**Hand-over after customer visit: benchtop plasma asher**

Small chip and sensor laboratories need to strip photoresist and clean flat parts in an oxygen or argon plasma. They work in batches and have no room for a floor-standing machine. We expect to sell 150 a year as a middle-priced instrument.

**The work**
- At least four 150 mm wafers per batch, lying flat, or flat parts up to 3 mm thick. Each item with its carrier weighs up to 1 kg. Work and supports reach 120 °C.
- Loading is from the front, with nothing in the way.
- Pump-down to 0.1 mbar, process at 0.2 to 1 mbar, venting within a minute.
- Operators watch the glow during a run. Afterwards they judge the parts' true colour before venting.
- Viewing surfaces turn brown in plasma, so renewal must be cheap.

**The bench**
- At most 660 mm wide, 460 mm high and 530 mm deep, closed, over everything fixed to it.
- At most 55 kg, for two people to lift.

**What the customer already has**
- A 13.56 MHz generator, 300 W into 50 ohms, with a type N cable and a 15-way control lead. The instrument must match the load by itself, with full adjustment inside 5 seconds.
- A pump with a KF25 hose, drawing 12 A at 110 V from our instrument. Its isolating valve is worked by nitrogen.
- One 110 V, 20 A circuit for our instrument and the pump. The generator has its own.
- Oxygen and argon at 0.7 bar, nitrogen at 3 to 5 bar, all in 1/4 inch tube.

**Safety**
- No RF power with any door or service cover open.
- Operators must be shielded from ultraviolet light and stray RF.
- An emergency stop must stay within reach, whatever is open.

**Our shop**
We are a sheet-metal and vacuum-welding shop. There is no money for casting dies or large press tools, and our press brake cannot fold a deep, closed box.

# The design

**What the wafers and the vacuum ask for**

A 150 mm wafer needs a flat support with a margin, so I take shelves of 178 x 203 mm. Five of them at a mean pitch of 23.8 mm give one more than the batch needs. The shelves are also the electrodes, powered and grounded in turn. Each side then needs 12.9 mm of gap to a 12.7 mm post, which makes the chamber 178 + 2 x 25.6 = 229 mm wide. It is 229 mm high and 305 mm deep, or 16 litres.

The main load is the air. On a seal line 238 mm square it presses with 238² x 0.101 = 5.7 kN. The other load cases are 1 kg on each shelf, a slammed door and RF at a few kilovolts.

**Controls beside the chamber**

The cabinet stands 413 mm high. Stacking the gas controls on top would leave 47 mm under the height limit, and a flow controller stands 115 mm tall. Behind the chamber only 52 mm of depth is left. The controls therefore go in a second bay, 218 mm wide, at the operator's left.

The door hinges between the bays, and the control bay is set back 32 mm to make room for it. Hinging on the outer side would put the latch in that 32 mm step, but the latch is 75 mm long.

The open door hangs over the control panel. The stop button therefore sits on the control bay's roof, where its head stands 452 - 406 = 46 mm above both open doors. At the panel's foot it would have to be felt for through the 58 mm under them.

**A welded box for one atmosphere**

A chamber milled from solid aluminium would start as a 48 kg billet (2.39 x 2.39 x 3.1 dm x 2.7 kg/dm³). A rolled barrel carries pressure better, but every post, port and feed would meet a curved wall. Flat 304 plates arrive from the laser with their holes cut.

At 5 mm the largest wall bears about 0.42 x 0.101 x (229/5)² = 89 MPa at its edges. At 3 mm it would be 247 MPa, beyond the yield of 304.

The corners must carry that edge moment, 89 x 5²/6 = 370 N mm per mm. Inside runs an unbroken fillet of leg 4, which also leaves no gap to trap gas. Outside are stitches 2.5 mm deep over two thirds of the length, at 370/5 x 1.5/2.5 = 44 MPa. The gasket's seat is ground after welding.

**The window is the lid**

A steel door with a small window would need a second vacuum seal round the glass. Instead, a toughened pane 270 x 268 x 12 mm lies directly on the silicone gasket. Its stress is 0.29 x 0.101 x (238/12)² = 11.5 MPa.

The folded door only carries the pane, on six springs of about 18 N, so the glass can settle parallel to the seat. The springs also relieve the vent: 108 N over 238² mm² lets the glass lift at about 19 mbar.

A borosilicate pane, 3 mm thick and stuck to the window by four dabs of silicone, takes the brown deposit in place of the thick glass.

**A second door for the glow**

Amber glass stops ultraviolet light but spoils colour. One door with both panes would be simpler, yet it would hide the parts' true colour. So a shallow outer door carries amber glass and plated mesh fabric, and can be opened alone while the chamber is still under vacuum.

When shut, it pushes a sprung feeler through the main door. A magnet on the feeler's end then stands 4.7 mm from a reed switch, which closes at 5.5 mm.

**Shelves that choose their own polarity**

Two upright bars stand behind the shelves, one live and one grounded, 62 mm either side of centre. Each shelf has one off-centre tongue. One way up it enters the ground bar, and turned over it enters the live bar, so one part serves all five levels.

Live shelves lie on steatite pegs, because plastic would not last in oxygen plasma at 120 °C. Grounded shelves lie on aluminium pegs. The bars stand 1.6 mm apart in height, so the tongue of a shelf lying on metal pegs strikes the live bar below its slot.

**Getting 300 W in**

The load can fall to about 1.5 ohms, which means √(300/1.5) = 14 A. The live path must be short. The matching box therefore lies under the chamber, and a copper strap with 96 mm between its bolts joins it to the feedthrough. In the control bay the live lead would have to cross both bay walls beside the controller.

Two bought variable capacitors are turned by gear motors through acetal couplings. The tuning one is rated 5 kV for an estimated 3.3 kV peak. The feedthrough is a silvered copper rod between ceramic insulators, sealed by two O-rings.

**Gas across the shelves**

Twelve 0.4 mm jets in a bent tube behind the mouth feed the gas. It crosses the shelves and leaves round a baffle with 13 mm open on every side. The ring comes out with the mouth frame for cleaning. The only gas joint to undo for this lies inside the chamber, because the port outside is welded.

Four solenoid valves sit on one milled aluminium manifold. The vent valve's 1 mm seat sets the vent rate.

**What we make and what we buy**

At 150 a year, cutting and folding suit nearly everything large, and no big tool pays. The cabinet's skin is brushed 304, 1.2 mm thick, apart from the aluminium control panel. The chamber cover's latch side stops at the 113 mm apron and is welded there, since a deeper U would strike the brake's ram. The door's top and bottom rims are also separate, because no punch gets under four return lips.

Metal pegs, pipe flanges and feedthrough parts are turned. The gasket needs one two-plate mould. Valves, flow controllers, gauge, capacitors, motors, hinges, latch, fan and switchgear are bought.

**Order of assembly**

1. Weld the bare chamber, finish its seats, passivate and leak-test it.
2. Fit the jet ring through the mouth and the feedthrough from both sides of the back wall, then baffle, posts, bars and pegs through the mouth.
3. Slide the chamber into its cabinet from the rear, then the matching box beneath it, and bolt on both straps.
4. Build the control bay, join the bays, and connect gas, gauge and wiring.
5. Fit gasket, shelves, doors and latch, then the rear and side panels.

**Check against the brief**

- **Batch:** met, with five wafers. A 3 mm part on a live shelf still clears the grounded pegs above by 6.7 mm.
- **1 kg per item:** met within the first 36 mm of travel. A front peg then carries at most 4.4 N, which at its tip puts 4.4 x 51/2.65 = 85 MPa on an aluminium peg's 3 mm neck, against a yield of 276 MPa. Further out the shelf starts to leave its rear pegs and would have to be held by hand. At 120 °C that invites a burn or a dropped load, so a fork with an insulated handle comes with the instrument and takes the shelf before it leaves those pegs. Its blade is 2 mm 304, 90 mm wide, and passes between the pegs' tips, which are 229 - 2 x 63.5 = 102 mm apart; a low lip at its end draws the shelf by its rear edge. It is packed loose and is not part of the model that follows. Its grip is to be tested.
- **120 °C:** to be tested, with the fan behind the rear panel's air holes, which leave 60% of its bore open.
- **Front loading:** met, the door opens 153 degrees and the 207 mm mouth passes the 178 mm shelves.
- **0.1 mbar, and process at 0.2 to 1 mbar:** to be tested with the customer's pump.
- **Venting:** at 3 bar the 1 mm seat passes about 0.43 l/s, so 16 litres take 37 s. Met by estimate, to be tested.
- **Viewing and true colour:** the glow is visible through both doors, and the outer one opens for true colour. The parts are seen only at a glancing angle, between shelves 19 to 22 mm apart, so judging their colour is to be tested.
- **Cheap renewal:** the browned surface is a plain pane. Not costed.
- **Size:** met, at 596 x 452 x 478 mm over latch, stop button and pump flange. The button on the roof makes the height 413 + 39 = 452 mm.
- **Mass:** the parts add up to about 50 kg, partly on estimated weights. That is only 9% under the 55 kg limit, so it isn't shown until the first machine has been weighed, before release.
- **Matching:** 180 degrees at 60 degrees/s takes 3 s, so the adjustment time is met. Finding the match is to be tested.
- **Mains:** met in running, 12 A for the pump and at most 2 A behind the fuse, or 14 of the 20 A. The magnetic breaker's delay has still to be matched to the pump's starting current.
- **Connections:** met, with KF25, type N, 15-way and 1/4 inch fittings, and a nitrogen outlet for the pump's valve.
- **Interlocks:** both doors, the rear and side panels, the control panel and the stop button open one loop that drops RF. Met in layout. Fan and vent breathe through 8 mm holes in the rear panel's own sheet, so taking off the fan opens nothing. Screens over open cut-outs would unscrew from outside, past the panel's switch, and bare holes that pass a hand. The 44 mm hole for the 40 mm pump flange leaves (44 - 25.4)/2 = 9 mm round the tube, too little for a finger. At 50 mm it would leave 12 mm and need cover plates, with no switch behind them. Shielding against RF and ultraviolet is to be tested.
- **Emergency stop:** it stands on the control bay's roof, above both open doors, and stays there whichever panel is off. Its contacts hang 47 mm deep between the power supply and the display. The reach over an open door is to be tested.
- **Shop limits:** met for the cabinet, which is welded from open folds without castings or press tools. The matching tray has four folded walls 73 mm high, so our brake's punch must be checked for that depth; if it is too short, the two end walls must be cut separately and welded on.
- **Price:** not costed.

Two weak spots remain. When the open door meets its rubber stops, the outer hinge is only about 2 mm from the front panel, and a slam uses up part of that. How far the rubber gives has to be worked out before release; if the hinge can touch, the 34 mm bumper posts must be longer. The outer door's switch has only 0.8 mm in hand, so it sits in slots and is set on each machine.

design.py (build123d, millimetres) builds the pieces and their assembly, and ends with product, the parts list, where each made piece names the folder of its shop programs. Its other words: bodies: what moves as one, the first standing still; joins: how the copies of a body hold; joints: a tree, each at 0 in the pose drawn; stops: copies that meet at the end of a range; followers: pushed along until they touch; springs: their two ends; order: each copy with the way it comes from, and how far; show: about six seconds of the product at work; bends: pressed aside as the other moves; carries: the load of its use; yearly: how many are made in a year; spec: the ratings, loads, sizes and flows of such a product; aside: pushed off its place meanwhile; drives: what moves each axis; tools: tool points with their payload; harnesses: wires and cables with their ends, holds and runs, cut to length. Part 1 of 10:

FILE: design.py
"""Benchtop batch plasma asher. The rear wall lies on y = 0 and the doors face +y."""
import math

from build123d import *


# ---- Cabinet
SHEET = 1.2  # brushed 304; every sheet is bent at an inside radius of its thickness
BEND = 2 * SHEET  # outside radius
RELIEF = 3  # from a box's corner to where a flange starts
SEAM = 0.25  # between edges that meet
FLANGE = 19
BOTTOM, TOP = 13, 413
MIDDLE = (BOTTOM + TOP) / 2
BAY_W, BAY_D = 356, 378  # chamber bay
WIDTH, CONTROL_D = 574, 346  # outer side and front of the control bay
CONTROL_X = (BAY_W + WIDTH) / 2
APRON_TOP = 113
FRONT_OPENING = 249
TOP_RIM = 16
LAP = 13  # spot-welded flanges
JAMB_T, JAMB_W, JAMB_END = 2, 34, 4  # angles inside the chamber bay's front corners: thickness, leg behind the front, gap at roof and floor
HINGE_JAMB_D, LATCH_JAMB_D = 22, 62  # their legs along the sides
SCREW_EDGE, SCREW_CORNER = 10, 41  # panel screws, from the edge and from the corner
FEET = [(x, y) for x in (25, BAY_W - 25) for y in (30, BAY_D - 30)] + [(WIDTH - 25, y) for y in (30, CONTROL_D - 30)]
BAY_SCREWS = [(60, 72), (60, 378), (240, 45), (300, 378)]  # y, z
WIRE_PORTS = [(40, 168), (290, 48), (62, 286)]  # y, z of those for the fan, for 24 V and for RF
WIRE_PORT, WIRE_PORT_CLEAR, GROMMET_BORE = 25, 34, 19  # the grommets sit in the control bay's wall alone
GAUGE_PORT, FEED_PORT = 58, 22  # through both bays' walls
CLEAR = {2.5: 2.9, 3: 3.4, 3.5: 3.9, 4: 4.5, 5: 5.5, 6: 6.6}
PITCH = {3: 0.5, 3.5: 0.794, 4: 0.7, 5: 0.8, 6: 1}  # 3.5 is the 6-32 UNC of breaker and outlet
CORE = {3: 2.5, 4: 3.3, 6: 5}  # tapping drills
DRILL_POINT = 118
PANEL_CLEAR = 4.8  # for the M4 screws of the service panels
EDGE = 0.5  # chamfer on turned pieces
CLINCH = {3: (4.2, 6.3, 1.5), 4: (5.4, 7.9, 2)}  # shank, body, height; what is clinched into 304 is of the hardened kind
WELD_FLANGE, WELD_RELIEF, WELD_RUN_OUT = 1, 1.5, 2  # ISO 13918 PT: the flange, 1.4 at most; the room left for it; where the full thread starts
NUT = {3: (5.5, 2.4), 4: (7, 3.2), 6: (10, 5.2)}  # across flats, height
WASHER, LARGE_WASHER = {3: (3.2, 7, 0.5), 4: (4.3, 9, 0.8), 6: (6.4, 12, 1.6), 8: (8.4, 16, 1.6)}, {4: (4.3, 12, 1), 6: (6.4, 18, 1.6)}  # ISO 7089, ISO 7093
TOOTHED_T, SPRING_WASHER = 0.5, (6.1, 11.8, 1.6)  # DIN 6797 M4, DIN 127 M6
PAN_HEAD = {2.5: (5, 2.1), 3: (5.6, 2.4), 3.5: (6.9, 2.5), 4: (8, 3.1)}

# ---- Chamber; its pieces and the doors' are drawn about its axis
AXIS_X, AXIS_Z = BAY_W / 2, 232
ROOM, ROOM_D = 229, 305
WALL = 5
INNER, OUTER = ROOM / 2, ROOM / 2 + WALL
FLANGE_W, FLANGE_T, FLANGE_R, ROOM_R = 280, 6, 12, 3  # the last rounds its opening over the corner welds
FLANGE_Y = BAY_D - SHEET  # the gasket's seat
ROOM_FRONT = FLANGE_Y - FLANGE_T
ROOM_BACK = ROOM_FRONT - ROOM_D
BACK_Y = ROOM_BACK - WALL
SPOT_DEPTH, FEED_SPOT = 0.3, 42  # spot face under the feedthrough's O-ring, circled to Ra 0.8 after welding
SEAT_WALL, BACK_SEAT = WALL - SPOT_DEPTH, BACK_Y + SPOT_DEPTH
MOUTH, LIP_W, LIP_H = 207, 228, 4
MOUTH_R, LIP_R, LIP_ROUND = 4, 6, 3
FLANGE_SCREWS = [spot for a in (-73, 73) for b in (-132, 132) for spot in ((a, b), (b, a))]
GASKET_W, GASKET_H = 248, 11
GASKET_LAND, GASKET_FREE, BEAD_W = 9.5, 11.2, 3.4  # heights of the body and of the free bead
GASKET_BORE = LIP_W - 0.08  # snug on the lip
SEAL_LINE = (GASKET_W + LIP_W) / 2
GASKET_GROOVE, GASKET_RIB, GROOVE_R = (4, 2), (4.5, 1.5), 4  # width, depth: the rib keeps the gasket on the flange
LEG_T, LEG_Y, LEG_W, LEG_FOOT = 2, 88, 36, 20
LEG_SCREW_X = OUTER + 13
PUMP_TUBE, PUMP_BORE, PUMP_Y = 25.4, 22.2, -54
PUMP_FLANGE_L = 12.7
KF25, KF16 = (40, 26.2), (30, 17.2)  # ISO 2861: outside, recess
KF_RIM, KF_RECESS, KF_TAPER, KF_GAP = 3, 2.5, 15, 3.9
GAUGE_Y, GAUGE_Z, GAUGE_STUB_L = 118, -60, 30
GAUGE_TUBE, GAUGE_BORE, GAUGE_SPIGOT = 20, 15, 18.8
CLAMP_D, CLAMP_W, CLAMP_BOLT_X, CLAMP_LUG = 45, 16, 29, 9

# ---- Shelves and electrodes
POST, POST_Y, POST_Z = 12.7, (190, 337), (-69, 77)
POST_STUDS = (-52, 55)
POST_POCKET, POST_RELIEF = (9, 5), (5, WELD_RELIEF)  # for the nuts and for the studs' weld flanges: diameter, depth
PEG_L, PEG_D, CERAMIC_D = 50.8, 9.5, 12.7
PEG_THREAD_L = 9
SHOULDER_L, SHOULDER_D, COLLAR_D, SHORT_PEG_L = 12, 16, 20, 38.1  # the rear pegs guide a shelf with 0.9 of play each side
PEG_TOP, PEG_PITCH = 67, 23.8
PEG_Z = [PEG_TOP - k * PEG_PITCH for k in range(5)]  # grounded and powered in turn, from the top
SHELF_W, SHELF_D, SHELF_T, SHELF_BACK = 177.8, 203.2, 3, 153.6
SHELF_Z = [z + (CERAMIC_D if k % 2 else PEG_D) / 2 + SHELF_T / 2 for k, z in enumerate(PEG_Z)]
SLOT_W, SLOT_H = 18, 4
TONGUE_W, TONGUE_L = SLOT_W - SLOT_H - 0.5, 14
TONGUE_LEAD = (2, 0.5)  # chamfers at its tip
PILLAR_L, PILLAR_THREAD_L, PILLAR_HOLE_L = 76.2, 12, 16
PILLAR_RELIEF, PILLAR_VENT = (6, WELD_RUN_OUT + 0.5), (1.5, 14.5)  # diameter, and depth from the end
PILLAR_FLATS, PILLAR_HEX_L = 10, 8  # for a socket, which reaches in from the chamber's mouth
CERAMIC_ENTRY, CERAMIC_SEAT = 1, WASHER[6][2]  # the ceramic pillar's plain entry and the washer under it clear its stud's run-out
BAR_STAND = CERAMIC_SEAT + PILLAR_L
BAR_X, BAR_W, BAR_T = 62, 30, 3
BAR_Y = ROOM_BACK + BAR_STAND
SHELF_STOP = BAR_Y + BAR_T - SHELF_BACK
BAR_LOW, BAR_HIGH = -84, 92
BAR_KEY = (CERAMIC_D - PEG_D) / 4  # the power bar stands so much higher and the ground bar lower: a shelf on metal pegs can't enter the live one
BAR_SET = BAR_KEY + 1  # a bar is set up or down until the tongues lie on the floors of its slots
CLIP_W, CLIP_T, CLIP_RIVET_X, CLIP_RIVET_Z, RIVET_HOLE = 16, 0.3, 4.5, 8, 2.1
CLIP_FREE = 4  # degrees that a clip is bent further than it sits: about 10 N on the tongue
INSULATOR_D, INSULATOR_T = 40, 10
FEED_HOLE, FEED_COLLAR, FEED_FLATS, FEED_TAIL, FEED_THREAD_L = 16, 4, 19, 12, 13
INSULATOR_BORE, INSULATOR_SPIGOT = 6.2, (FEED_HOLE - 0.4, WALL - 1)
WALL_GROOVE, ROD_GROOVE = (22, 28.8, 1.9), (9, 14.4, 1.5)  # for O-rings 22 x 2.5 and 9 x 2: inside, outside, depth
FEED_Y = BACK_SEAT - INSULATOR_T - FEED_COLLAR  # where the RF strap lies
DISC_SPRING, DISC_CONE = (6.2, 12.5, 0.7), 0.1  # DIN 2093 A 12.5: two nested and pressed by 0.2 keep 1.2 kN on the feedthrough, hot or cold
DISC_SEAT = INSULATOR_T + LARGE_WASHER[6][2]
PILLAR_SEAT = DISC_SEAT + 2 * DISC_SPRING[2] + DISC_CONE
BAFFLE_W, BAFFLE_R, BAFFLE_GAP = 203, 6, 20  # a false back behind the bus bars: the gas leaves evenly round its edges
BAFFLE_Y = BAR_Y - BAFFLE_GAP
BAFFLE_SCREWS = [(s * 32, 0) for s in (-1, 1)]
POWER_ENDS, GROUND_ENDS = ([(s * BAR_X, z) for z in (BAR_LOW, BAR_HIGH)] for s in (-1, 1))
GROUND_PILLAR_L, POWER_PILLAR_L = BAR_STAND - BAFFLE_GAP - SHEET, BAR_STAND - PILLAR_SEAT
BUSH_HOLE, BUSH_BORE = 25, 13
BUSH_SPIGOT = (BUSH_HOLE - 0.4, 6)
SLEEVE_D, SLEEVE_L = 19, 40  # no plasma strikes on the covered power pillar

# ---- Gas lines: 1/4 inch tube, compression ends 7/16-20, ports 1/8 pipe
TUBE, TUBE_BORE, TUBE_BEND = 6.35, 4.55, 12.7
NOSE, NOSE_PITCH, SOCKET = 11.11, 1.27, 8
PORT, PORT_PITCH, PORT_L = 9.73, 0.907, 7  # the fittings' threads and the gallery plug's taper, and seal with PTFE tape
PORT_CORE, PORT_THREAD_L, PORT_HOLE_L = 8.6, 9, 11  # ISO 7-1 Rp1/8, full-crested, on which the fittings' R1/8 tapers seal
CONNECTOR_L, ELBOW_A, ELBOW_B = 20, 21, 15
LONG_CONNECTOR_L = 26  # its hexagon stands 10 out of the control bay's wall
GAS_Y, GAS_Z = 337, -88
GAS_PORT_D, GAS_PORT_PITCH, GAS_PORT_L, GAS_PORT_BORE = 14.29, 1.411, 7.5, 4.4  # O-ring face seal 1/4, 9/16-18 UNF (ISO 8434-3), with a short nose
GAS_PORT_GROOVE, GAS_PORT_RELIEF = (6.4, 11.2, 1.4), (12.4, 2)  # for an O-ring 7.65 x 1.78, and for the thread
GAS_PORT_SPIGOT, GAS_PORT_BODY, GAS_PORT_BACK = 20, 22, 22
GAS_PORT_INLET, GAS_PORT_SOCKET = 16, 5  # the feed tube's axis behind the wall's inner face, and its end from the port's axis
GAS_NUT_FLATS, GAS_NUT_HEX_L, GAS_NUT_TAIL, GAS_NUT_L = 17.5, 12, 15.5, 14
GAS_NUT_GRIP, ELBOW_COLLAR, ELBOW_NECK = 6, (12.5, 4), 9.7  # the nut runs back 6.7 on the elbow's neck, clear of the port's face
ELBOW_IN_X, FEED_X = -INNER + GAS_PORT_L + ELBOW_A, -INNER - GAS_PORT_INLET
ELBOW_LEAN = 48  # from straight down, toward the door
ELBOW_WAY = Vector(0, math.sin(math.radians(ELBOW_LEAN)), -math.cos(math.radians(ELBOW_LEAN)))
RING = (LIP_W - TUBE) / 2
RING_Y = GAS_Y + (RING + GAS_Z) * math.tan(math.radians(ELBOW_LEAN))
RING_BEND, RING_END, RING_STUD_Y = 28, -80, 350
RING_STUDS_X, RING_STUD_Z = (-50, 50), -70
JET_D = 0.4  # the jets throttle, not the tube: at 100 sccm the first passes 1.2 times the last at most
JETS = [spot for a in (-50, 0, 50) for b in (-RING, RING) for spot in ((a + 15, b), (b, a))]  # x, z
PLUG_HEAD, PLUG_D, PLUG_L = 1.5, 4.4, 3
RING_CLIP_T, RING_CLIP_FORK = WELD_RELIEF, 6  # the fork clears the stud's flange, and with a washer lifts the nut on to full thread
RING_CLIP_W, RING_CLIP_TOE, RING_CLIP_HEEL = 14, 6, 9
UNION_X, UNION_Y, UNION_L = 85, 35, 26  # the bays' gas joint lies behind the chamber, where two spanners reach it from the rear
FEED_HIGH, FEED_DROP_X, OUTLET_RUN_X = 42, 32, 128  # over the pump tube, down beside it, and along the gauge wall
FITTING_X0, FITTING_PITCH, FITTING_Z = 390, 37.8, 236
FITTING_X = [FITTING_X0 + k * FITTING_PITCH for k in range(5)]  # gas 1, gas 2, nitrogen, pump valve pilot, spare
BULKHEAD_IN, BULKHEAD_OUT = 26, 17
MFC_AXIS, MFC_Y, MFC_NOSE, MFC_H = 12.7, 112, 56, 115
MFC_FEET = [(-9, -34.5), (9, 34.5)]  # standard flow controller foot
MFC_SET = 1.5  # each way in the shelf's slots, for the taper connectors' make-up; the rearmost tubes are trimmed to fit
GAS_SHELF_Z = FITTING_Z - MFC_AXIS
GAS_SHELF_END, GAS_SHELF_D, GAS_SHELF_LOW = 528, 272, 203
VALVE_TIE_X, FAN_TIE_Y, LOOM_TIE_Y, SUPPLY_TIE_Y, STOP_TIE_Y, TIE_Z = 446, 48, 80, 160, 240, 211  # tie bridges in the gas shelf's flanges
GAS_SHELF_SCREWS = [(402, 197), (513, 197)]
GAS_SHELF_STUDS = [(60, 211), (245, 211)]  # y, z
MANIFOLD_X, MANIFOLD_Y, MANIFOLD_SIZE = 360, 218, (162, 44, 30)
VALVE_Y, VALVE_OFFSET, VALVE_LIFT = 28, 6.5, 1.5
VALVE_THREAD, VALVE_PITCH, VALVE_NOSE, VALVE_THREAD_L, VALVE_POCKET, VALVE_FLATS = 20, 1, 7, 8.5, 11.5, 27
VALVE_GLAND = (24.2, 1.15)  # counterbore for an O-ring 20 x 1.5 under the valve's hexagon
SEAT_LAND, SEAT_DEPTH = 4, 10  # a raised, fine-milled seat for the plunger's FKM face
VALVES = [(x - MANIFOLD_X, VALVE_Y - VALVE_OFFSET * (k == 3)) for k, x in enumerate(FITTING_X[:4])]
MANIFOLD_SCREWS = [(12, 8), (125, 37)]
GALLERY_D, GALLERY_L, GALLERY_MOUTH_L, INLET_D, SEAT_D = 7, VALVES[2][0] + 2, 25, 4, 2.5
VALVE_INLETS = [(x, y - VALVE_OFFSET) for x, y in VALVES]
INLET_L = [y + 0.5 for _, y in VALVE_INLETS]
VENT_D, VENT_DEPTH = 1, 14.5  # the vent's seat is its orifice: 5 bar fill the chamber in 25 s, and leave 2 bar ahead of the jets
PILOT_GALLERY, PILOT_GALLERY_L = (VALVES[3][1], 7), MANIFOLD_SIZE[0] - VALVES[2][0] + 2  # y, z
GALLERY_PLUG, GALLERY_PITCH, GALLERY_THREAD_L, GALLERY_CORE_L = 8, 1, 11, 14  # DIN 906 M8 x 1
RING_PATH = [Vector(ELBOW_IN_X, GAS_Y, GAS_Z) + ELBOW_WAY * (ELBOW_B - SOCKET),
             *[Vector(x, RING_Y, z) for x, z in ((ELBOW_IN_X, -RING), (RING, -RING), (RING, RING), (-RING, RING), (-RING, RING_END))]]
FEED_LEVEL, OUTLET_Y = FITTING_Z - AXIS_Z, MANIFOLD_Y + VALVE_Y
FEED_PATH = [(FEED_X, GAS_Y - GAS_PORT_SOCKET, GAS_Z), *[(x, UNION_Y, z) for x, z in (
    (FEED_X, GAS_Z), (FEED_X, FEED_HIGH), (FEED_DROP_X, FEED_HIGH), (FEED_DROP_X, FEED_LEVEL), (UNION_X - UNION_L / 2 + SOCKET, FEED_LEVEL))]]
OUTLET_PATH = [(x, y, FEED_LEVEL) for x, y in (
    (MANIFOLD_X - LONG_CONNECTOR_L + SOCKET - AXIS_X, OUTLET_Y), (OUTLET_RUN_X, OUTLET_Y), (OUTLET_RUN_X, UNION_Y), (UNION_X + UNION_L / 2 - SOCKET, UNION_Y))]

# ---- Doors
DOOR_W, DOOR_T, DOOR_LIP = 348, 25, 14
DOOR_RIM = 8  # from the lips' face to the seams of the top and bottom rims
DOOR_Y = BAY_D + 5
DOOR_FRONT = DOOR_Y + DOOR_T
SKIN_Y = DOOR_FRONT - SHEET
WINDOW, WINDOW_R = 213, 19
GLASS_W, GLASS_H, GLASS_T = 270, 268, 12
GLASS_Y = FLANGE_Y + GASKET_H
RAIL_Y = GLASS_Y + GLASS_T  # between a rail and its backing strip
RAIL_EDGE, RAIL_LIP, BACKING_LIP = 157, 125.5, 118
RAIL_T, BACKING_T = 1.5, 1.5
GLASS_BED = 1.5  # silicone between each edge and its rail, which is set in a jig: it takes up the pane's 3 of tolerance
PANE_W, PANE_T, PANE_R = 216, 3, 3
RAIL_STUD_X, RAIL_STUD_Z = (-105, 0, 105), 145
RAIL_STUDS = [(x, s * RAIL_STUD_Z) for s in (1, -1) for x in RAIL_STUD_X]
SIDE_STOP_X, SIDE_STOP_D, SIDE_STOP_L = 141.5, 9.5, 12  # they catch the glass if it ever shifts along its rails
SIDE_STUDS = [(s * SIDE_STOP_X, -100) for s in (-1, 1)]
FLOAT_IN, VACUUM_DRAW = 3.5, 2.4  # the glass's travel toward the chamber, and what the vacuum takes of it
FLOAT_OUT = 1.5  # against the springs: the glass lifts at 20 mbar and lets the vent's excess out
SPRING_L = SKIN_Y - RAIL_Y
SPRING_D, SPRING_WIRE, SPRING_COILS, SPRING_FREE = 10, 0.9, 2.5, 12.8  # 18 N each with the door latched
GUIDE_D, GUIDE_HOLE, GUIDE_COLLAR, GUIDE_BORE = 6, 6.5, 8, 4.2
GUIDE_RELIEF = (6, WELD_RELIEF)  # for the stud's weld flange: diameter, depth
GUIDE_L, GUIDE_COLLAR_L = SPRING_L + RAIL_T + FLOAT_IN, SPRING_L - FLOAT_OUT
SHIELD_Y, SHIELD_T, SHIELD_WINDOW = DOOR_FRONT, 16, 297  # it shuts flat on the door
SHIELD_SCREWS = [spot for a in (-132, -44, 44, 132) for b in (-155, 155) for spot in ((a, b), (b, a))]
SHIELD_GLASS_W, SHIELD_GLASS_T, BEZEL_W, BEZEL_WINDOW = 304, 4, 334, 290
BEZEL_T = 2  # the door stops meet it between two standoffs
FABRIC_T, SHIELD_STANDOFF = 0.1, 8
CUSHION_W, CUSHION_T = 6, 4  # sponge under the bezel: squeezed by a third, it presses glass and fabric on the bare pan with 290 N, which earths the fabric
FABRIC_Y, BEZEL_Y = SHIELD_Y + SHEET, SHIELD_Y + SHIELD_STANDOFF
MAGNET_D, MAGNET_H, CATCH_MAGNETS = 10, 4, [(-162, z) for z in (-20, 0, 20)]  # three pairs, poles in turn, hold the shield door with 22 N
HINGE_L, HINGE_D, HINGE_PIN, LEAF_T, LEAF_HOLES = 63.5, 12.7, 6, 2.5, (-19, 19)
LEAF_EDGE = {3: 4, 4: 8}  # past their screws: the shield's leaves stay clear of the front panel while the door stops give
DOOR_SIDE = AXIS_X + DOOR_W / 2
DOOR_PIVOT, DOOR_HINGES = (BAY_W + 7, BAY_D + 4), (AXIS_Z - 142, AXIS_Z + 142)
SHIELD_PIVOT, SHIELD_HINGES = (DOOR_SIDE + 7, DOOR_FRONT + 1.5), (AXIS_Z - 78, AXIS_Z + 78)
BODY_LEAF_Y, DOOR_LEAF_Y, SHIELD_LEAF_Y = 364, 395.5, 419  # screws of the leaves
DOUBLER_W, DOUBLER_T, DOUBLER_LEG = 19, 2, 90  # inside each side of the door and round its corners
DOOR_SWING, SHIELD_SWING = 153, 183
CATCH_Y = 386.5
PACKER_T = AXIS_X - DOOR_W / 2
LATCH_Y = CATCH_Y - 26.2
CATCH_HOLES, LATCH_HOLES = [(9.5, -7), (9.5, 7)], (-11, -36)  # from the hook's bearing line, and from the lever's pivot
CATCH_SCREWS = [(CATCH_Y + y, z) for y, z in CATCH_HOLES]
LATCH_SCREWS = [(LATCH_Y + y, AXIS_Z) for y in LATCH_HOLES]
REED_X, REED_Z, REED_HOLES, REED_SET = 18, 144, (-8, 8), 2  # a switch is set this far each way in its slots
# The shut shield presses a sprung feeler through the door, and so holds a small magnet 4.7 from its switch. RF needs the shield within 1 of shut, and is cut by 2.5.
SHIELD_REED_X, SHIELD_REED_Z = 20, 85
FEELER_X, FEELER_Z = SHIELD_REED_X + 5, SHIELD_REED_Z - 5  # over one blade of the reed
FEELER_D, FEELER_HOLE, FEELER_TRAVEL, FEELER_L = 6, 6.3, 6, DOOR_FRONT - BAY_D - 1.5
FEELER_MAGNET, FEELER_CLIP = (4, 2), (4, 9, 0.7)  # diameter, height; DIN 6799: groove, outside, thickness
FEELER_POCKET, FEELER_GROOVE, FEELER_GROOVE_W = FEELER_MAGNET[0] + 0.1, SHEET + FEELER_TRAVEL, FEELER_CLIP[2] + 0.05  # the groove from the tip
FEELER_SPRING_D, FEELER_WIRE, FEELER_COILS, FEELER_SPRING_L, FEELER_FREE = 7.8, 0.6, 8, 11.5, 20  # 3.2 N pressed, 1 N out
FEELER_SEAT = FEELER_GROOVE + FEELER_CLIP[2] + FEELER_SPRING_L
FEELER_BRACKET_W, FEELER_BRACKET_LEG = 14, 16

# ---- Rear
FAN, FAN_T, FAN_HOLES, FAN_BORE, FAN_FLANGE, FAN_HUB = 120, 38, 104.8, 114, 4, 60
FAN_Z, VENT_Z, GUARD_WIRE = 92, 341.5, 1.6
AIR_HOLE, AIR_PITCH = 8, 9.5  # the rear panel's own sheet screens fan and vent, so taking off the fan or its guard opens nothing
FAN_GROMMET, FAN_GROMMET_HOLE, FAN_LEAD_D = (255, 146), 10, 4.5
FAN_RIB_X, FAN_NOTCH_X = 20, 31
FAN_BOSS_R, FAN_BOSS_H = 64, 9  # two earthing bosses on a diagonal
FAN_BOSSES = [(s * FAN_BOSS_R / math.sqrt(2), -s * FAN_BOSS_R / math.sqrt(2)) for s in (1, -1)]
FAN_PLUG_R, FAN_PLUG_Z, FAN_PLUG_T = 65, 22, 8  # it lies across the other diagonal
FAN_PLUG_TAIL = (-27, -5)  # where the lead leaves it
PUMP_PORT = 44  # passes the pump flange, but no finger beside the tube
SOCKET_X = 427.5
SERIAL = (368, 47.04, 38.4, 25)  # D-sub size B: z, posts apart, shell, ways
GENERATOR = (337, 33.32, 25.25, 15)  # D-sub size A
D_SOCKET_H, D_PLUG_H, D_WALL, D_R, D_LEAN = 7.9, 8.36, 0.5, 2.5, 10  # IEC 60807-3: a socket's shell is sized outside, a plug's inside
JACK_Z, JACK_D, JACK_HOLES = 286, 15.88, 18.2  # type N, 5/8-24
POWER_Z = 115
BREAKER_X, BREAKER_POLES, BREAKER_SCREWS, BREAKER_BOSS = 390, (-9.5, 9.5), (16, -26), 15
BREAKER_D, BREAKER_TABS = 46, (-22, 12)  # line, load
FUSE_X, FUSE_THREAD = 441.5, 12.7
FUSE_L, FUSE_TABS, OUTLET_L = 32, [(0, -4), (0, 4)], 26
OUTLET_X, OUTLET_D, OUTLET_SCREWS = 503.5, 35, (-30.5, 30.5)  # NEMA 5-20R
GLAND_X, GLAND_Z, CORD_D = BREAKER_X, 46, 11
GLAND_THREAD, GLAND_PITCH, GLAND_FLATS, GLAND_H = 28.3, 1.588, 32, 29  # PG21
GLAND_SEAT, GLAND_MOUTH, GLAND_FLUTES = 20, 17, 12
SUPPLY_X, SUPPLY_Y, SUPPLY_HOLES = 452, 142, (92, 51)
SUPPLY_BLOCK = (50, 63, 6, 14)  # its terminal block: back, front, underside, seats
STRIP_X, STRIP_Y, STRIP_HOLES, STRIP_PITCH = 504.5, 32, (-35, 35), 9.5

# ---- Control bay, inside and front
FILTER_X, FILTER_Y, FILTER_HOLES = 490, 50, (-37.5, 37.5)
FILTER_L, FILTER_BUSH, FILTER_TABS = 62, 3, [(-10, 28), (10, 28)]
DIN_X, DIN_Y, DIN_L, DIN_H, DIN_HOLES = 470, 150, 150, 7.5, (-67, 67)  # EN 60715 top-hat rail 35
TERMINAL_W, TERMINALS, CONTACTOR_W, END_STOP_W = 6.2, 6, 45, 9.5
CONTACTOR_H, CONTACTOR_SHOULDER, POLE_PITCH = 85, 68, 11
COIL_TERMINALS = [(k * POLE_PITCH, 57) for k in (-1.5, -0.5)]  # x, z
TERMINAL_H, TERMINAL_SHOULDER = 48, 32
ROW_X = DIN_X - (TERMINALS * TERMINAL_W + CONTACTOR_W) / 2
EARTH_STUDS, LUG_T = [(420, 85), (445, 98), (445, 84)], 0.8  # one each for cord, outlet and supply
BAY_EARTH, PANEL_EARTH = (330, 55), (275, 125)  # ends of the lead that earths the fan's panel while it is unscrewed
PANEL_T, PANEL_Y = 2.5, CONTROL_D - SHEET
PANEL_FACE = PANEL_Y + PANEL_T
PANEL_W = WIDTH - BAY_W - 2 * FLANGE - 2 * SEAM
PANEL_SCREW_X, PANEL_SCREW_Z = 83, (-150, 0, 150)
PANEL_STRIP_T, PANEL_STRIP_L, PANEL_STRIP_WEB = 3, 392, 22
DISPLAY_Z, DISPLAY_HOLES, DISPLAY_GAP = 338, (93, 55), 8
KEYS = [(x, z) for z in (284, 258) for x in (-24, 0, 24)] + [(-37, 194), (37, 194)]
TOGGLES = [(x, 165) for x in (-37, 0, 37)]  # tune, automatic or manual, load
TOGGLE_PIVOT, TOGGLE_THROW = 7, 13
STOP_BUTTON = (515, 265)  # x, y on the control bay's roof, which lies 7 above both open doors
BUMPERS = [(11, AXIS_Z + z) for z in (-155, 155)]  # they meet the shield's bezel, and so stop either door
BUMPER_POST_D, BUMPER_POST_L = 16, 34
BOARD_T, BOARD_GAP, BOARD_R, BOARD_HOLE = 1.6, 10, 2, 3.2
CONTROLLER, CONTROLLER_SIZE, CONTROLLER_HOLES = (238, 138), (150, 120), (140, 110)  # y, z on the inner wall
SWITCH_X, SWITCH_Y, PANEL_SWITCH_X = 308, 250, 500  # behind the rear, side and front panels
SWITCH_H, SWITCH_BACK = 45, 8.9  # cover switches, over the floor and behind the panel, which presses them 0.65 past their click
SWITCH_HOLE, SWITCH_SET = 3.2, 1.5  # a switch is set by swinging it this far each way in a slot
SWITCH_HOLES = [(-11.1, 5.15), (11.1, -5.15)]
SWITCH_SLANT = math.degrees(math.atan2(SWITCH_HOLES[1][0], SWITCH_HOLES[0][1]))  # of the slot, square to the line of both holes
TIE_MOUNT_W, TIE_MOUNT_H = 19, 4.6
HEADER_PITCH, HEADER_BASE, HEADER_MOUTH = 2.54, 3.2, 9.2  # Molex KK 254

# ---- Matching network, under the chamber
MATCH_T, MATCH_W, MATCH_D, MATCH_H = 1.5, 212, 296, 73
MATCH_Z = BOTTOM + SHEET
TAB_W, TAB_L, TAB_STUD, TAB_NOTCH = 15, 16, 9, (19, 21)  # feet cut out of the tray's end walls
TAB_X = MATCH_W / 2 - 4 - TAB_W / 2
TRAY_SLIDE = 12  # frees the forked front feet from their nuts, so that the box comes out from the rear
CAP_Z, CAP_Y, CAP_L, CAP_W, CAP_R = 38, 16, 100, 62, 28  # in the tray
TUNE_VANES, LOAD_VANES = (17, 0.5, 2), (35, 0.5, 0.7)  # rotor vanes, their thickness, air gap
CAP_ROD = (24, -22)
CAP_FEET = [(14, -5.5), (-14, CAP_L + 5.5)]
CAP_LUG, LUG_SEAT = 5, 1  # a wire's place along the lug, and the depth of its seat
COUPLING_Y, COUPLING_L, COUPLING_SCREWS = CAP_Y + CAP_L + 11, 40, (5, 32)
COUPLING_D, COUPLING_BORE, COUPLING_DEPTHS, FLAG_D, FLAG_T = 18, 6, (11, 15), 32, 2
MOTOR_Y = COUPLING_Y + COUPLING_L + 7
MOTOR_RING, MOTOR_OFFSET = 31, 7  # circle of the gearbox's six M3 threads, and the shaft from its middle
MOTOR_SCREWS = [(MOTOR_RING / 2 * math.cos(math.radians(a)), MOTOR_RING / 2 * math.sin(math.radians(a)) - MOTOR_OFFSET) for a in (30, 150, 210, 330)]
BULKHEAD_STUDS = [(x, MOTOR_Y + 20) for x in (-92, 92)]
BULKHEAD_SLIDE = 12  # draws the couplings off the capacitors
SENSOR_SCREWS = [(-9.5, 21), (9.5, 21)]
# The coil has 2.3 uH in its box, 195 ohm. With the strap and the tune capacitor in series it cancels up to 138 ohm; the unlit shelves are 117, a plasma 40 to 100.
# Load capacitor and padder shunt the input with 370 to 1330 pF, which matches 14 down to 1.5 ohm.
# At 300 W into 1.5 - j40 ohm the tune capacitor bears 2.9 kV peak, and 3.3 of its 5 kV with strap and self-bias.
COIL_D, COIL_WIRE, COIL_TURNS = 42, 4, 14
COIL_TAIL, COIL_OVERHANG = BAR_X - CAP_ROD[0], 4  # to the capacitors' lugs, and past them
COIL_PITCH = (CAP_L + 2 * CAP_LUG) / COIL_TURNS
PADDER, PADDER_H, PADDER_STRAP_W = (COIL_TAIL, CAP_Y + CAP_L + 30), 24, 10
BULKHEAD_PORT, BULKHEAD_PORTS = 14, [(x, z) for x in (-22, 0, 22) for z in (30, 54)]  # for air and leads
MATCH_BOARD_Y, MATCH_BOARD_SIZE, MATCH_BOARD_HOLES = MOTOR_Y + 70, (76, 96), (66, 86)
LINK_PAD, LINK_HOLE = (24, -40), 3  # takes the wire to the capacitors
LID_SCREWS = [(y, MATCH_H - 7) for y in (70, MATCH_D - 40)]
MATCH_PORT = (MATCH_BOARD_Y + 16, 34)
STRAP_T, STRAP_W = 0.5, 20
RETURN_SCREWS = [(-14, 0), (14, 0)]  # they close the RF's return from the ground strap to the tray
OUTPUT_W, OUTPUT_T, OUTPUT_SPAN = 66, 3, (-25, MATCH_H - CAP_Z)  # PTFE window about the live terminal
OUTPUT_HOLE, OUTPUT_SCREWS = 13, [(x, z) for x in (-27, 27) for z in (4, 28)]

PX, NX, PY, NY, PZ, NZ = (1, 0, 0), (-1, 0, 0), (0, 1, 0), (0, -1, 0), (0, 0, 1), (0, 0, -1)
CUT, KEEP = Mode.SUBTRACT, Mode.INTERSECT
ORIGIN = [(0, 0)]

# ---- Hole patterns and lengths that follow from the sizes above
FAN_SCREWS = [(AXIS_X + a * FAN_HOLES / 2, FAN_Z + b * FAN_HOLES / 2) for a in (-1, 1) for b in (-1, 1)]
AIR_ROWS = [((k + row % 2 / 2) * AIR_PITCH, row * AIR_PITCH * math.sqrt(3) / 2) for row in range(-6, 7) for k in range(-6, 7)]
AIR_HOLES = [(AXIS_X + x, level + z) for level in (FAN_Z, VENT_Z) for x, z in AIR_ROWS if math.hypot(x, z) < (FAN_BORE - AIR_HOLE) / 2]
LEG_SCREWS = [(AXIS_X + s * LEG_SCREW_X, LEG_Y) for s in (1, -1)]
BASE_STUDS = [(s * TAB_X, y) for y in (MATCH_D + TAB_STUD, -TAB_STUD) for s in (-1, 1)]  # front, rear
CAP_STUDS = [(x - u, CAP_Y + v) for x in (-BAR_X, BAR_X) for u, v in CAP_FEET]
JACK_POSTS = [(SOCKET_X + s * posts / 2, z) for z, posts, _, _ in (SERIAL, GENERATOR) for s in (-1, 1)]
JACK_SCREWS = [(SOCKET_X + a * JACK_HOLES / 2, JACK_Z + b * JACK_HOLES / 2) for a in (-1, 1) for b in (-1, 1)]
POWER_SCREWS = [(BREAKER_X + x, POWER_Z + z) for x in BREAKER_POLES for z in BREAKER_SCREWS] + [(OUTLET_X, POWER_Z + z) for z in OUTLET_SCREWS]
SUPPLY_SCREWS = [(SUPPLY_X + a * SUPPLY_HOLES[0] / 2, SUPPLY_Y + b * SUPPLY_HOLES[1] / 2) for a in (-1, 1) for b in (-1, 1)]
STRIP_SCREWS = [(STRIP_X + x, STRIP_Y) for x in STRIP_HOLES]
FILTER_STUDS = [(FILTER_X + x, FILTER_Y) for x in FILTER_HOLES]
DIN_STUDS = [(DIN_X + x, DIN_Y) for x in DIN_HOLES]
MFC_SCREWS = [(x + u, MFC_Y + v) for x in FITTING_X[:2] for u, v in MFC_FEET]
FRONT_SCREWS = [(s * PANEL_SCREW_X, MIDDLE + z) for s in (-1, 1) for z in PANEL_SCREW_Z]
BAR_SLOTS = [SHELF_Z[0] + BAR_KEY - k * PEG_PITCH for k in range(7)]
BAR_RIVETS = [(a * CLIP_RIVET_X, z + b * CLIP_RIVET_Z) for z in BAR_SLOTS for a in (-1, 1) for b in (-1, 1) if z + b * CLIP_RIVET_Z > BAR_LOW + CLIP_RIVET_Z]
FEED_ROD_L = FEED_COLLAR + INSULATOR_T + SEAT_WALL + PILLAR_SEAT + 10
STRAP_L = AXIS_Z + BAR_LOW - MATCH_Z - CAP_Z

# ---- Headers of both boards from J1 on, each with its nets from pin 1 on
VALVE_NETS = ["GAS_1", "GAS_2", "VENT", "PILOT"]
KEY_NETS = ["UP", "DOWN", "SET", "LEFT", "RIGHT", "PROGRAM", "HALT", "START"]
TOGGLE_NETS = ["TUNE_MORE", "TUNE_LESS", "AUTOMATIC", "MANUAL", "LOAD_MORE", "LOAD_LESS"]
HEADERS = {
    "Controller board": {
        "power": ["+24V_IN", "+24V_IN", "+24V_SAFE", "GND", "GND", "PUMP"],
        "stop": ["+24V_STOP", "LOOP_1", "+24V_IN", "LOOP_2"],
        "guards": ["LOOP_2", "LOOP_3", "LOOP_3", "LOOP_4", "LOOP_4", "LOOP_5"],
        "match": ["+24V_SAFE", "GND", "MATCH_REPLY", "MATCH_ORDER"],
        "gauge": ["LOOP_6", "LOOP_7", "GND", "+24V", "PRESSURE", "GND"],
        "valves": [net for valve in VALVE_NETS for net in ("+24V_SAFE", valve)],
        "flow": [net for k in (1, 2) for net in ("+24V", "GND", f"SET_{k}", f"FLOW_{k}", "GND")],
        "generator": ["ENABLE_A", "ENABLE_B", "RF_SET", "FORWARD", "REFLECTED", "GND", "RF_ON_A", "RF_ON_B"],
        "serial": ["SERIAL_IN", "SERIAL_OUT", "GND"],
        "display": ["GND", "+5V", "CONTRAST", "LCD_RS", "GND", "LCD_E", "LCD_4", "LCD_5", "LCD_6", "LCD_7", "BACKLIGHT", "GND"],
        "panel": ["GND", *TOGGLE_NETS, *KEY_NETS, "GND"]},
    "Match board": {
        "control": ["+24V_SAFE", "GND", "MATCH_REPLY", "MATCH_ORDER"],
        "RF in": ["RF_IN", "GND"],
        "RF out": ["RF_OUT"],
        "tune motor": ["TUNE_A", "TUNE_B"],
        "load motor": ["LOAD_A", "LOAD_B"],
        "tune barrier": ["+12V", "TUNE_END", "GND"],
        "load barrier": ["+12V", "LOAD_END", "GND"]}}

# ---- Toggle latch, as sold
LATCH_L = 75  # length shut, from the lever's tail to the bail's end
LATCH_W = 25  # width over the bail
LATCH_T = 1.2  # sheet thickness
LATCH_XB = 28  # bail's outer end, from the lever's pivot
LATCH_BAIL_T = 1.8  # bail's section, across
LATCH_BAIL_H = 4.2  # bail's section, upright
LATCH_ZP = 8.4  # lever's pivot above the base's back
LATCH_ZB = 6  # middle of the bail above the base's back
LATCH_RP = 6.6  # lever's height above its pivot
LATCH_E = 12  # bail's pivot behind the lever's pivot: the bail throws 13
LATCH_PIN = 3  # rivet diameter
LATCH_BL = 42  # base's tail, from the lever's pivot
LATCH_HOLE = 4.3  # screw hole

# ---- Catch plate, as sold
CATCH_W = 25  # width
CATCH_T = 1.2  # sheet thickness
CATCH_LONG = 16.3  # length over all
CATCH_HOOK = 12.5  # hook's width; goes inside the bail
CATCH_BAR = 3  # wire that the hook takes
CATCH_HOLE = 4.3  # screw hole

# ---- Gear motor, as sold
MOTOR_D = 37  # gearbox diameter
MOTOR_GEARS = 26.5  # gearbox length
MOTOR_CAN = 34.5  # motor diameter
MOTOR_CAN_L = 30.8  # motor length behind the gearbox
MOTOR_SHAFT = 6  # shaft diameter
MOTOR_FLAT = 5.5  # shaft over its flat
MOTOR_SHAFT_L = 21  # shaft's end from the front
MOTOR_FLAT_L = 12  # length of the flat
MOTOR_BOSS = 12  # boss round the shaft, diameter
MOTOR_BOSS_H = 6  # boss height

# ---- Capacitance gauge and its KF16 centering ring, as sold
GAUGE_NECK, GAUGE_HEAD, GAUGE_H = 30, 55, 115  # face to head, head's diameter, face to plug
KF16_BORE = 16
CENTERING_LIP, CENTERING_H = 17, 8  # lips' diameter, and height over both
CENTERING_WEB, CENTERING_SEAL_W = 18, 5.6  # the O-ring's seat, and the width of its 5 mm cord when squeezed

# ---- Emergency stop, as sold
STOP_D = 22  # threaded body in the hole
STOP_COLLAR = 29.5  # collar diameter
STOP_COLLAR_H = 11  # collar height
STOP_HEAD = 40  # mushroom head diameter
STOP_HEAD_H = 19  # head height
STOP_RISE = 39  # head's top above the panel
STOP_TRAVEL = 5  # travel to the latch
STOP_PANEL = 2  # panel thickness that it is drawn for
STOP_MAX_PANEL = 5  # thickest panel
STOP_NUT = 29  # fixing ring diameter
STOP_NUT_H = 6  # fixing ring height
STOP_DEEP = 47  # depth behind the panel's front
STOP_BLOCK_W = 10  # width of one contact block
STOP_BLOCK_L = 38  # length of the contact blocks
STOP_BLOCKS = 2  # contact blocks side by side
STOP_SCREW = 5.5  # head of a terminal screw, turned from behind

# ---- Display, as sold
LCD_W = 98  # width of the board
LCD_H = 60  # height of the board
LCD_HOLE = 3  # screw hole
LCD_BEZEL_W = 96.8  # metal frame, width
LCD_BEZEL_H = 39.5  # metal frame, height
LCD_FRONT = 7.6  # metal frame's face over the board
LCD_VIEW_W = 77  # viewing area, width
LCD_VIEW_H = 25.2  # viewing area, height
LCD_COLS = 20  # characters in a line
LCD_LINES = 4  # lines
LCD_CELL_W = 2.95  # width of a character
LCD_CELL_H = 4.75  # height of a character
LCD_STEP_X = 3.55  # character to character
LCD_STEP_Y = 5.35  # line to line
LCD_PINS = 16  # holes in the pin row, 2.54 apart
LCD_PIN_X = -39  # pin 1, from the middle
LCD_PIN_Y = 27.5  # pin row, from the middle

# ---- Keys, as sold
BUTTON_BARREL = 16  # barrel thread, major diameter
BUTTON_HEAD = 18  # head diameter
BUTTON_HEAD_H = 2  # head height
BUTTON_D = 12  # button diameter
BUTTON_RAISE = 0.3  # how far the button stands above the head
BUTTON_TRAVEL = 2.5  # button travel
BUTTON_THREAD_L = 15  # threaded length behind the panel's front
BUTTON_DEPTH = 26  # depth behind the panel's front, without the tabs
BUTTON_TABS = [(-4, 0), (0, 0), (4, 0)]  # tabs' places, x and y
BUTTON_TAB_L = 7  # tab length

BUTTON_NUT = 18  # nut across flats
BUTTON_PANEL = 2  # panel thickness for which the nut is drawn

# ---- Cover switches, as sold
MICROSWITCH_L = 27.8  # body length
MICROSWITCH_H = 15.9  # body height
MICROSWITCH_T = 10.3  # body thickness
MICROSWITCH_HOLE = 3.1  # mounting holes
MICROSWITCH_PLUNGER = 6.3  # plunger's place along the body, from its middle
MICROSWITCH_FREE = 10.75  # plunger's top above the body's middle, free
MICROSWITCH_TAB = 4.8  # width of the push-on terminals
MICROSWITCH_TAB_T = 0.5  # terminals' thickness
MICROSWITCH_TAB_L = 8  # terminals' length


# ---- Sketches and features
def grid(w, h, u=0, v=0):
    """The corners of a rectangle about (u, v)."""
    return [(u + a * w / 2, v + b * h / 2) for a in (-1, 1) for b in (-1, 1)]


def circles(d, spots=ORIGIN):
    with BuildSketch(mode=Mode.PRIVATE) as sketch:
        with Locations(*spots):
            Circle(d / 2)
    return sketch.sketch


def oblong(w, h, r=0, spots=ORIGIN):
    with BuildSketch(mode=Mode.PRIVATE) as sketch:
        with Locations(*spots):
            RectangleRounded(w, h, r) if r else Rectangle(w, h)
    return sketch.sketch


def slots(length, w, spots=ORIGIN, angle=0):
    with BuildSketch(mode=Mode.PRIVATE) as sketch:
        with Locations(*spots):
            SlotOverall(length, w, rotation=angle)
    return sketch.sketch


def hexagon(flats, spots=ORIGIN):
    with BuildSketch(mode=Mode.PRIVATE) as sketch:
        with Locations(*spots):
            RegularPolygon(flats / 2, 6, major_radius=False)
    return sketch.sketch


def outline(*corners):
    """A polygon; a third number rounds that corner."""
    points = [c[:2] for c in corners]
    if sum(a[0] * b[1] - a[1] * b[0] for a, b in zip(points, points[1:] + points[:1])) < 0:
        points.reverse()
    with BuildSketch(mode=Mode.PRIVATE) as sketch:
        Polygon(*points, align=None)
        for u, v, radius in (c for c in corners if len(c) == 3):
            fillet(sketch.vertices().sort_by_distance((u, v, 0))[0], radius)
    return sketch.sketch


def folded(*path, t=SHEET, r=None):
    """Section of bent sheet. The path runs along the face that is outside at the first bend."""
    r = r or t
    points = [Vector(p) for p in path]
    ways = [(b - a).normalized() for a, b in zip(points, points[1:])]
    side = math.copysign(1, ways[0].cross(ways[1]).Z)
    normals = [Vector(-w.Y, w.X) * side for w in ways]
    near, far = [path[0]], [tuple(points[0] + normals[0] * t)[:2]]
    for k in range(1, len(points) - 1):
        outside = ways[k - 1].cross(ways[k]).Z * side > 0
        across = points[k] + (normals[k - 1] + normals[k]) * (t / (1 + normals[k - 1].dot(normals[k])))
        near.append((*path[k], r + t * outside))
        far.append((across.X, across.Y, r + t * (not outside)))
    return outline(*near, path[-1], tuple(points[-1] + normals[-1] * t)[:2], *far[::-1])


def square_ring(w, r):
    """A band of width w along the door's seal line."""
    return oblong(SEAL_LINE + w, SEAL_LINE + w, r + w / 2) - oblong(SEAL_LINE - w, SEAL_LINE - w, r - w / 2)


def mitre(a, b):
    """The gap between two flanges, from a to b."""
    a, b = Vector(a), Vector(b)
    half = (b - a).normalized().cross(Vector(PZ)) * (SEAM / 2)
    return outline(*[tuple(p)[:2] for p in (a + half, b + half, b - half, a - half)])


def prism(axis, a, b, sketch, mode=Mode.ADD):
    """Extrudes a sketch from a to b along an axis. It is drawn in y, z for X, in x, z for Y and in x, y for Z."""
    plane, way = {"X": (Plane.YZ.offset(min(a, b)), PX), "Y": (Plane.XZ.offset(-min(a, b)), PY), "Z": (Plane.XY.offset(min(a, b)), PZ)}[axis]
    extrude(plane * sketch, abs(b - a), dir=way, mode=mode)


def block(x0, x1, y0, y1, z0, z1, mode=Mode.ADD):
    prism("Z", z0, z1, outline((x0, y0), (x1, y0), (x1, y1), (x0, y1)), mode)


def holes(axis, a, b, d, spots=ORIGIN):
    prism(axis, a, b, circles(d, spots), CUT)


def drill_point(point, way, d):
    with Locations(Plane(point, z_dir=way)):
        Cone(d / 2, 0, d / 2 / math.tan(math.radians(DRILL_POINT / 2)), align=(Align.CENTER, Align.CENTER, Align.MIN), mode=CUT)


def turn(*profile, mode=Mode.ADD):
    """Revolves a profile of (diameter, z) about Z; a third number rounds that corner."""
    revolve(Plane.XZ * outline(*[(d / 2, *rest) for d, *rest in profile]), Axis.Z, mode=mode)


def face_groove(groove, z, way):
    """An O-ring's groove, sunk one way from the face at z."""
    inside, outside, depth = groove
    prism("Z", z, z + way * depth, circles(outside) - circles(inside), CUT)


def stud_end(d, length):
    """Profile of a threaded end below z = 0, from the tip to the relief under the shoulder."""
    root, pitch = round(d - 1.4 * PITCH[d], 1), PITCH[d]
    return [(0, -length), (root, -length), (d, (d - root) / 2 - length), (d, -2 * pitch), (root, -2 * pitch), (root, 0)]


def hex_body(flats, z0, z1):
    """A hexagon with chamfered corners; it is a piece's first feature."""
    edge = 0.06 * flats
    prism("Z", z0, z1, hexagon(flats))
    turn((0, z0), (0.98 * flats, z0), (1.2 * flats, z0 + edge), (1.2 * flats, z1 - edge), (0.98 * flats, z1), (0, z1), mode=KEEP)


def tube_along(path):
    start = Plane(path @ 0, z_dir=path % 0)
    sweep(start * (circles(TUBE) - circles(TUBE_BORE)), path)


def panel_screws(width):
    """Ten screws round a panel that is as high as the cabinet."""
    sides = [(u, z) for u in (SCREW_EDGE, width - SCREW_EDGE) for z in (BOTTOM + SCREW_CORNER, MIDDLE, TOP - SCREW_CORNER)]
    return sides + [(u, z) for u in (SCREW_CORNER, width - SCREW_CORNER) for z in (BOTTOM + SCREW_EDGE, TOP - SCREW_EDGE)]


def leaf_screws(y, hinges, z0=0):
    return [(y, z + dz - z0) for z in hinges for dz in LEAF_HOLES]


def d_shell(w, h, u=0, v=0):
    """A D of width w over its rounded corners."""
    top = w / 2 - D_R + D_R / math.tan(math.radians(45 - D_LEAN / 2))
    low = top - h * math.tan(math.radians(D_LEAN))
    return outline((u - top, v + h / 2, D_R), (u + top, v + h / 2, D_R), (u + low, v - h / 2, D_R), (u - low, v - h / 2, D_R))


# ---- Chamber bay
def make_chamber_cover():
    side, head, low = AXIS_X - FRONT_OPENING / 2, AXIS_Z + FRONT_OPENING / 2, APRON_TOP + SEAM
    with BuildPart() as cover:
        # The outer side ends level with the apron and is butt-welded to the base: a deeper U would strike the brake's ram
        prism("Y", BEND, BAY_D - BEND, folded((0, APRON_TOP), (0, TOP), (BAY_W, TOP), (BAY_W, BOTTOM)))
        prism("X", RELIEF, BAY_W - RELIEF, folded((0, TOP - FLANGE), (0, TOP), (BAY_D, TOP), (BAY_D, head)))
        for x, way, start in ((0, 1, APRON_TOP), (BAY_W, -1, BOTTOM)):
            prism("Z", start, TOP - RELIEF, folded((x, 9), (x, 0), (x + way * FLANGE, 0)))
            prism("Z", low, TOP - RELIEF, folded((x, BAY_D - 9), (x, BAY_D), (x + way * side, BAY_D)))
            prism("Y", 0, BEND, mitre((x, TOP), (x + way * (FLANGE + 1), TOP - FLANGE - 1)), CUT)
            prism("Y", BAY_D - BEND, BAY_D, mitre((x + way * 2, TOP - 2), (x + way * (side + 1), head - 1)), CUT)
        holes("Y", FLANGE_Y, BAY_D, CLEAR[4], [(AXIS_X + x, AXIS_Z + z) for x, z in FLANGE_SCREWS])
        holes("Y", 0, SHEET, CLINCH[4][0], panel_screws(BAY_W))
        holes("X", 0, SHEET, CLEAR[4], LATCH_SCREWS)
        wall = ("X", BAY_W - SHEET, BAY_W)
        holes(*wall, CLINCH[4][0], BAY_SCREWS)
        holes(*wall, CLEAR[4], leaf_screws(BODY_LEAF_Y, DOOR_HINGES))
        holes(*wall, GAUGE_PORT, [(GAUGE_Y, AXIS_Z + GAUGE_Z)])
        prism(*wall, slots(OUTLET_Y - UNION_Y + FEED_PORT, FEED_PORT, [((OUTLET_Y + UNION_Y) / 2, FITTING_Z)]), CUT)  # passes the outlet tube
        holes(*wall, WIRE_PORT_CLEAR, WIRE_PORTS)
    return cover.part


def make_chamber_base():
    edge = BAY_W - SHEET
    with BuildPart() as base:
        prism("Y", BEND, BAY_D - BEND, folded((0, APRON_TOP), (0, BOTTOM), (edge - BEND, BOTTOM)))
        prism("Y", RELIEF + 1, BAY_D - RELIEF - 1, folded((edge - 9, BOTTOM), (edge, BOTTOM), (edge, BOTTOM + LAP)))
        prism("X", RELIEF, edge - RELIEF, folded((BAY_D - 9, BOTTOM), (BAY_D, BOTTOM), (BAY_D, APRON_TOP)))
        block(0, BAY_W, FLANGE_Y, BAY_D, BOTTOM + RELIEF, APRON_TOP)  # the apron spans both sides' edges
        prism("Y", FLANGE_Y, BAY_D, oblong(FRONT_OPENING, FRONT_OPENING, 0, [(AXIS_X, AXIS_Z)]), CUT)
        prism("X", FLANGE + SEAM, BAY_W - FLANGE - SEAM, folded((9, BOTTOM), (0, BOTTOM), (0, BOTTOM + FLANGE)))
        prism("Z", BOTTOM + RELIEF, APRON_TOP, folded((0, 9), (0, 0), (FLANGE, 0)))
        holes("Y", FLANGE_Y, BAY_D, CLEAR[4], [(AXIS_X + x, AXIS_Z + z) for x, z in FLANGE_SCREWS])
        holes("Y", 0, SHEET, CLINCH[4][0], panel_screws(BAY_W))
        floor = ("Z", BOTTOM, BOTTOM + SHEET)
        holes(*floor, CLINCH[4][0], FEET[:4])
        holes(*floor, CLEAR[4], LEG_SCREWS)
        holes(*floor, 4, [(AXIS_X + x, BACK_Y + y) for x, y in BASE_STUDS] + [BAY_EARTH])
    return base.part


def make_jamb(x, way, depth, screws):
    """It is spot-welded across the mitre and the apron's seams, which makes the front one closed frame."""
    with BuildPart() as jamb:
        prism("Z", BOTTOM + JAMB_END, TOP - JAMB_END, folded((x, FLANGE_Y - depth), (x, FLANGE_Y), (x + way * JAMB_W, FLANGE_Y), t=JAMB_T))
        holes("X", x, x + way * JAMB_T, CLINCH[4][0], screws)
    return jamb.part


def make_latch_jamb():
    return make_jamb(SHEET, 1, LATCH_JAMB_D, LATCH_SCREWS)


def make_hinge_jamb():
    with BuildPart() as jamb:
        add(make_jamb(BAY_W - SHEET, -1, HINGE_JAMB_D, leaf_screws(BODY_LEAF_Y, DOOR_HINGES)))
        block(BAY_W - 4 * JAMB_T, BAY_W, 0, BAY_D, BOTTOM, BOTTOM + LAP + 1, CUT)  # clears the base's lap
    return jamb.part


def make_rear_panel():
    with BuildPart() as panel:
        block(1, BAY_W - BEND, -SHEET, 0, BOTTOM, TOP - BEND)
        face = ("Y", -SHEET, 0)
        holes(*face, PANEL_CLEAR, panel_screws(BAY_W))
        holes(*face, AIR_HOLE, AIR_HOLES)
        holes(*face, PUMP_PORT, [(AXIS_X, AXIS_Z)])
        holes(*face, CLINCH[4][0], FAN_SCREWS)
        holes(*face, FAN_GROMMET_HOLE, [FAN_GROMMET])
    return panel.part


def make_switch_bracket():
    with BuildPart() as bracket:
        prism("Y", -16, 5, folded((17, 0), (-SWITCH_H, 0), (-SWITCH_H, -18)))
        block(-20, 17, 5, SWITCH_BACK - 0.6, -SHEET, 0)
        holes("Z", -SHEET, 0, SWITCH_HOLE, SWITCH_HOLES[:1])
        prism("Z", -SHEET, 0, slots(CLEAR[3] + 2 * SWITCH_SET, CLEAR[3], SWITCH_HOLES[1:], SWITCH_SLANT), CUT)
    return bracket.part
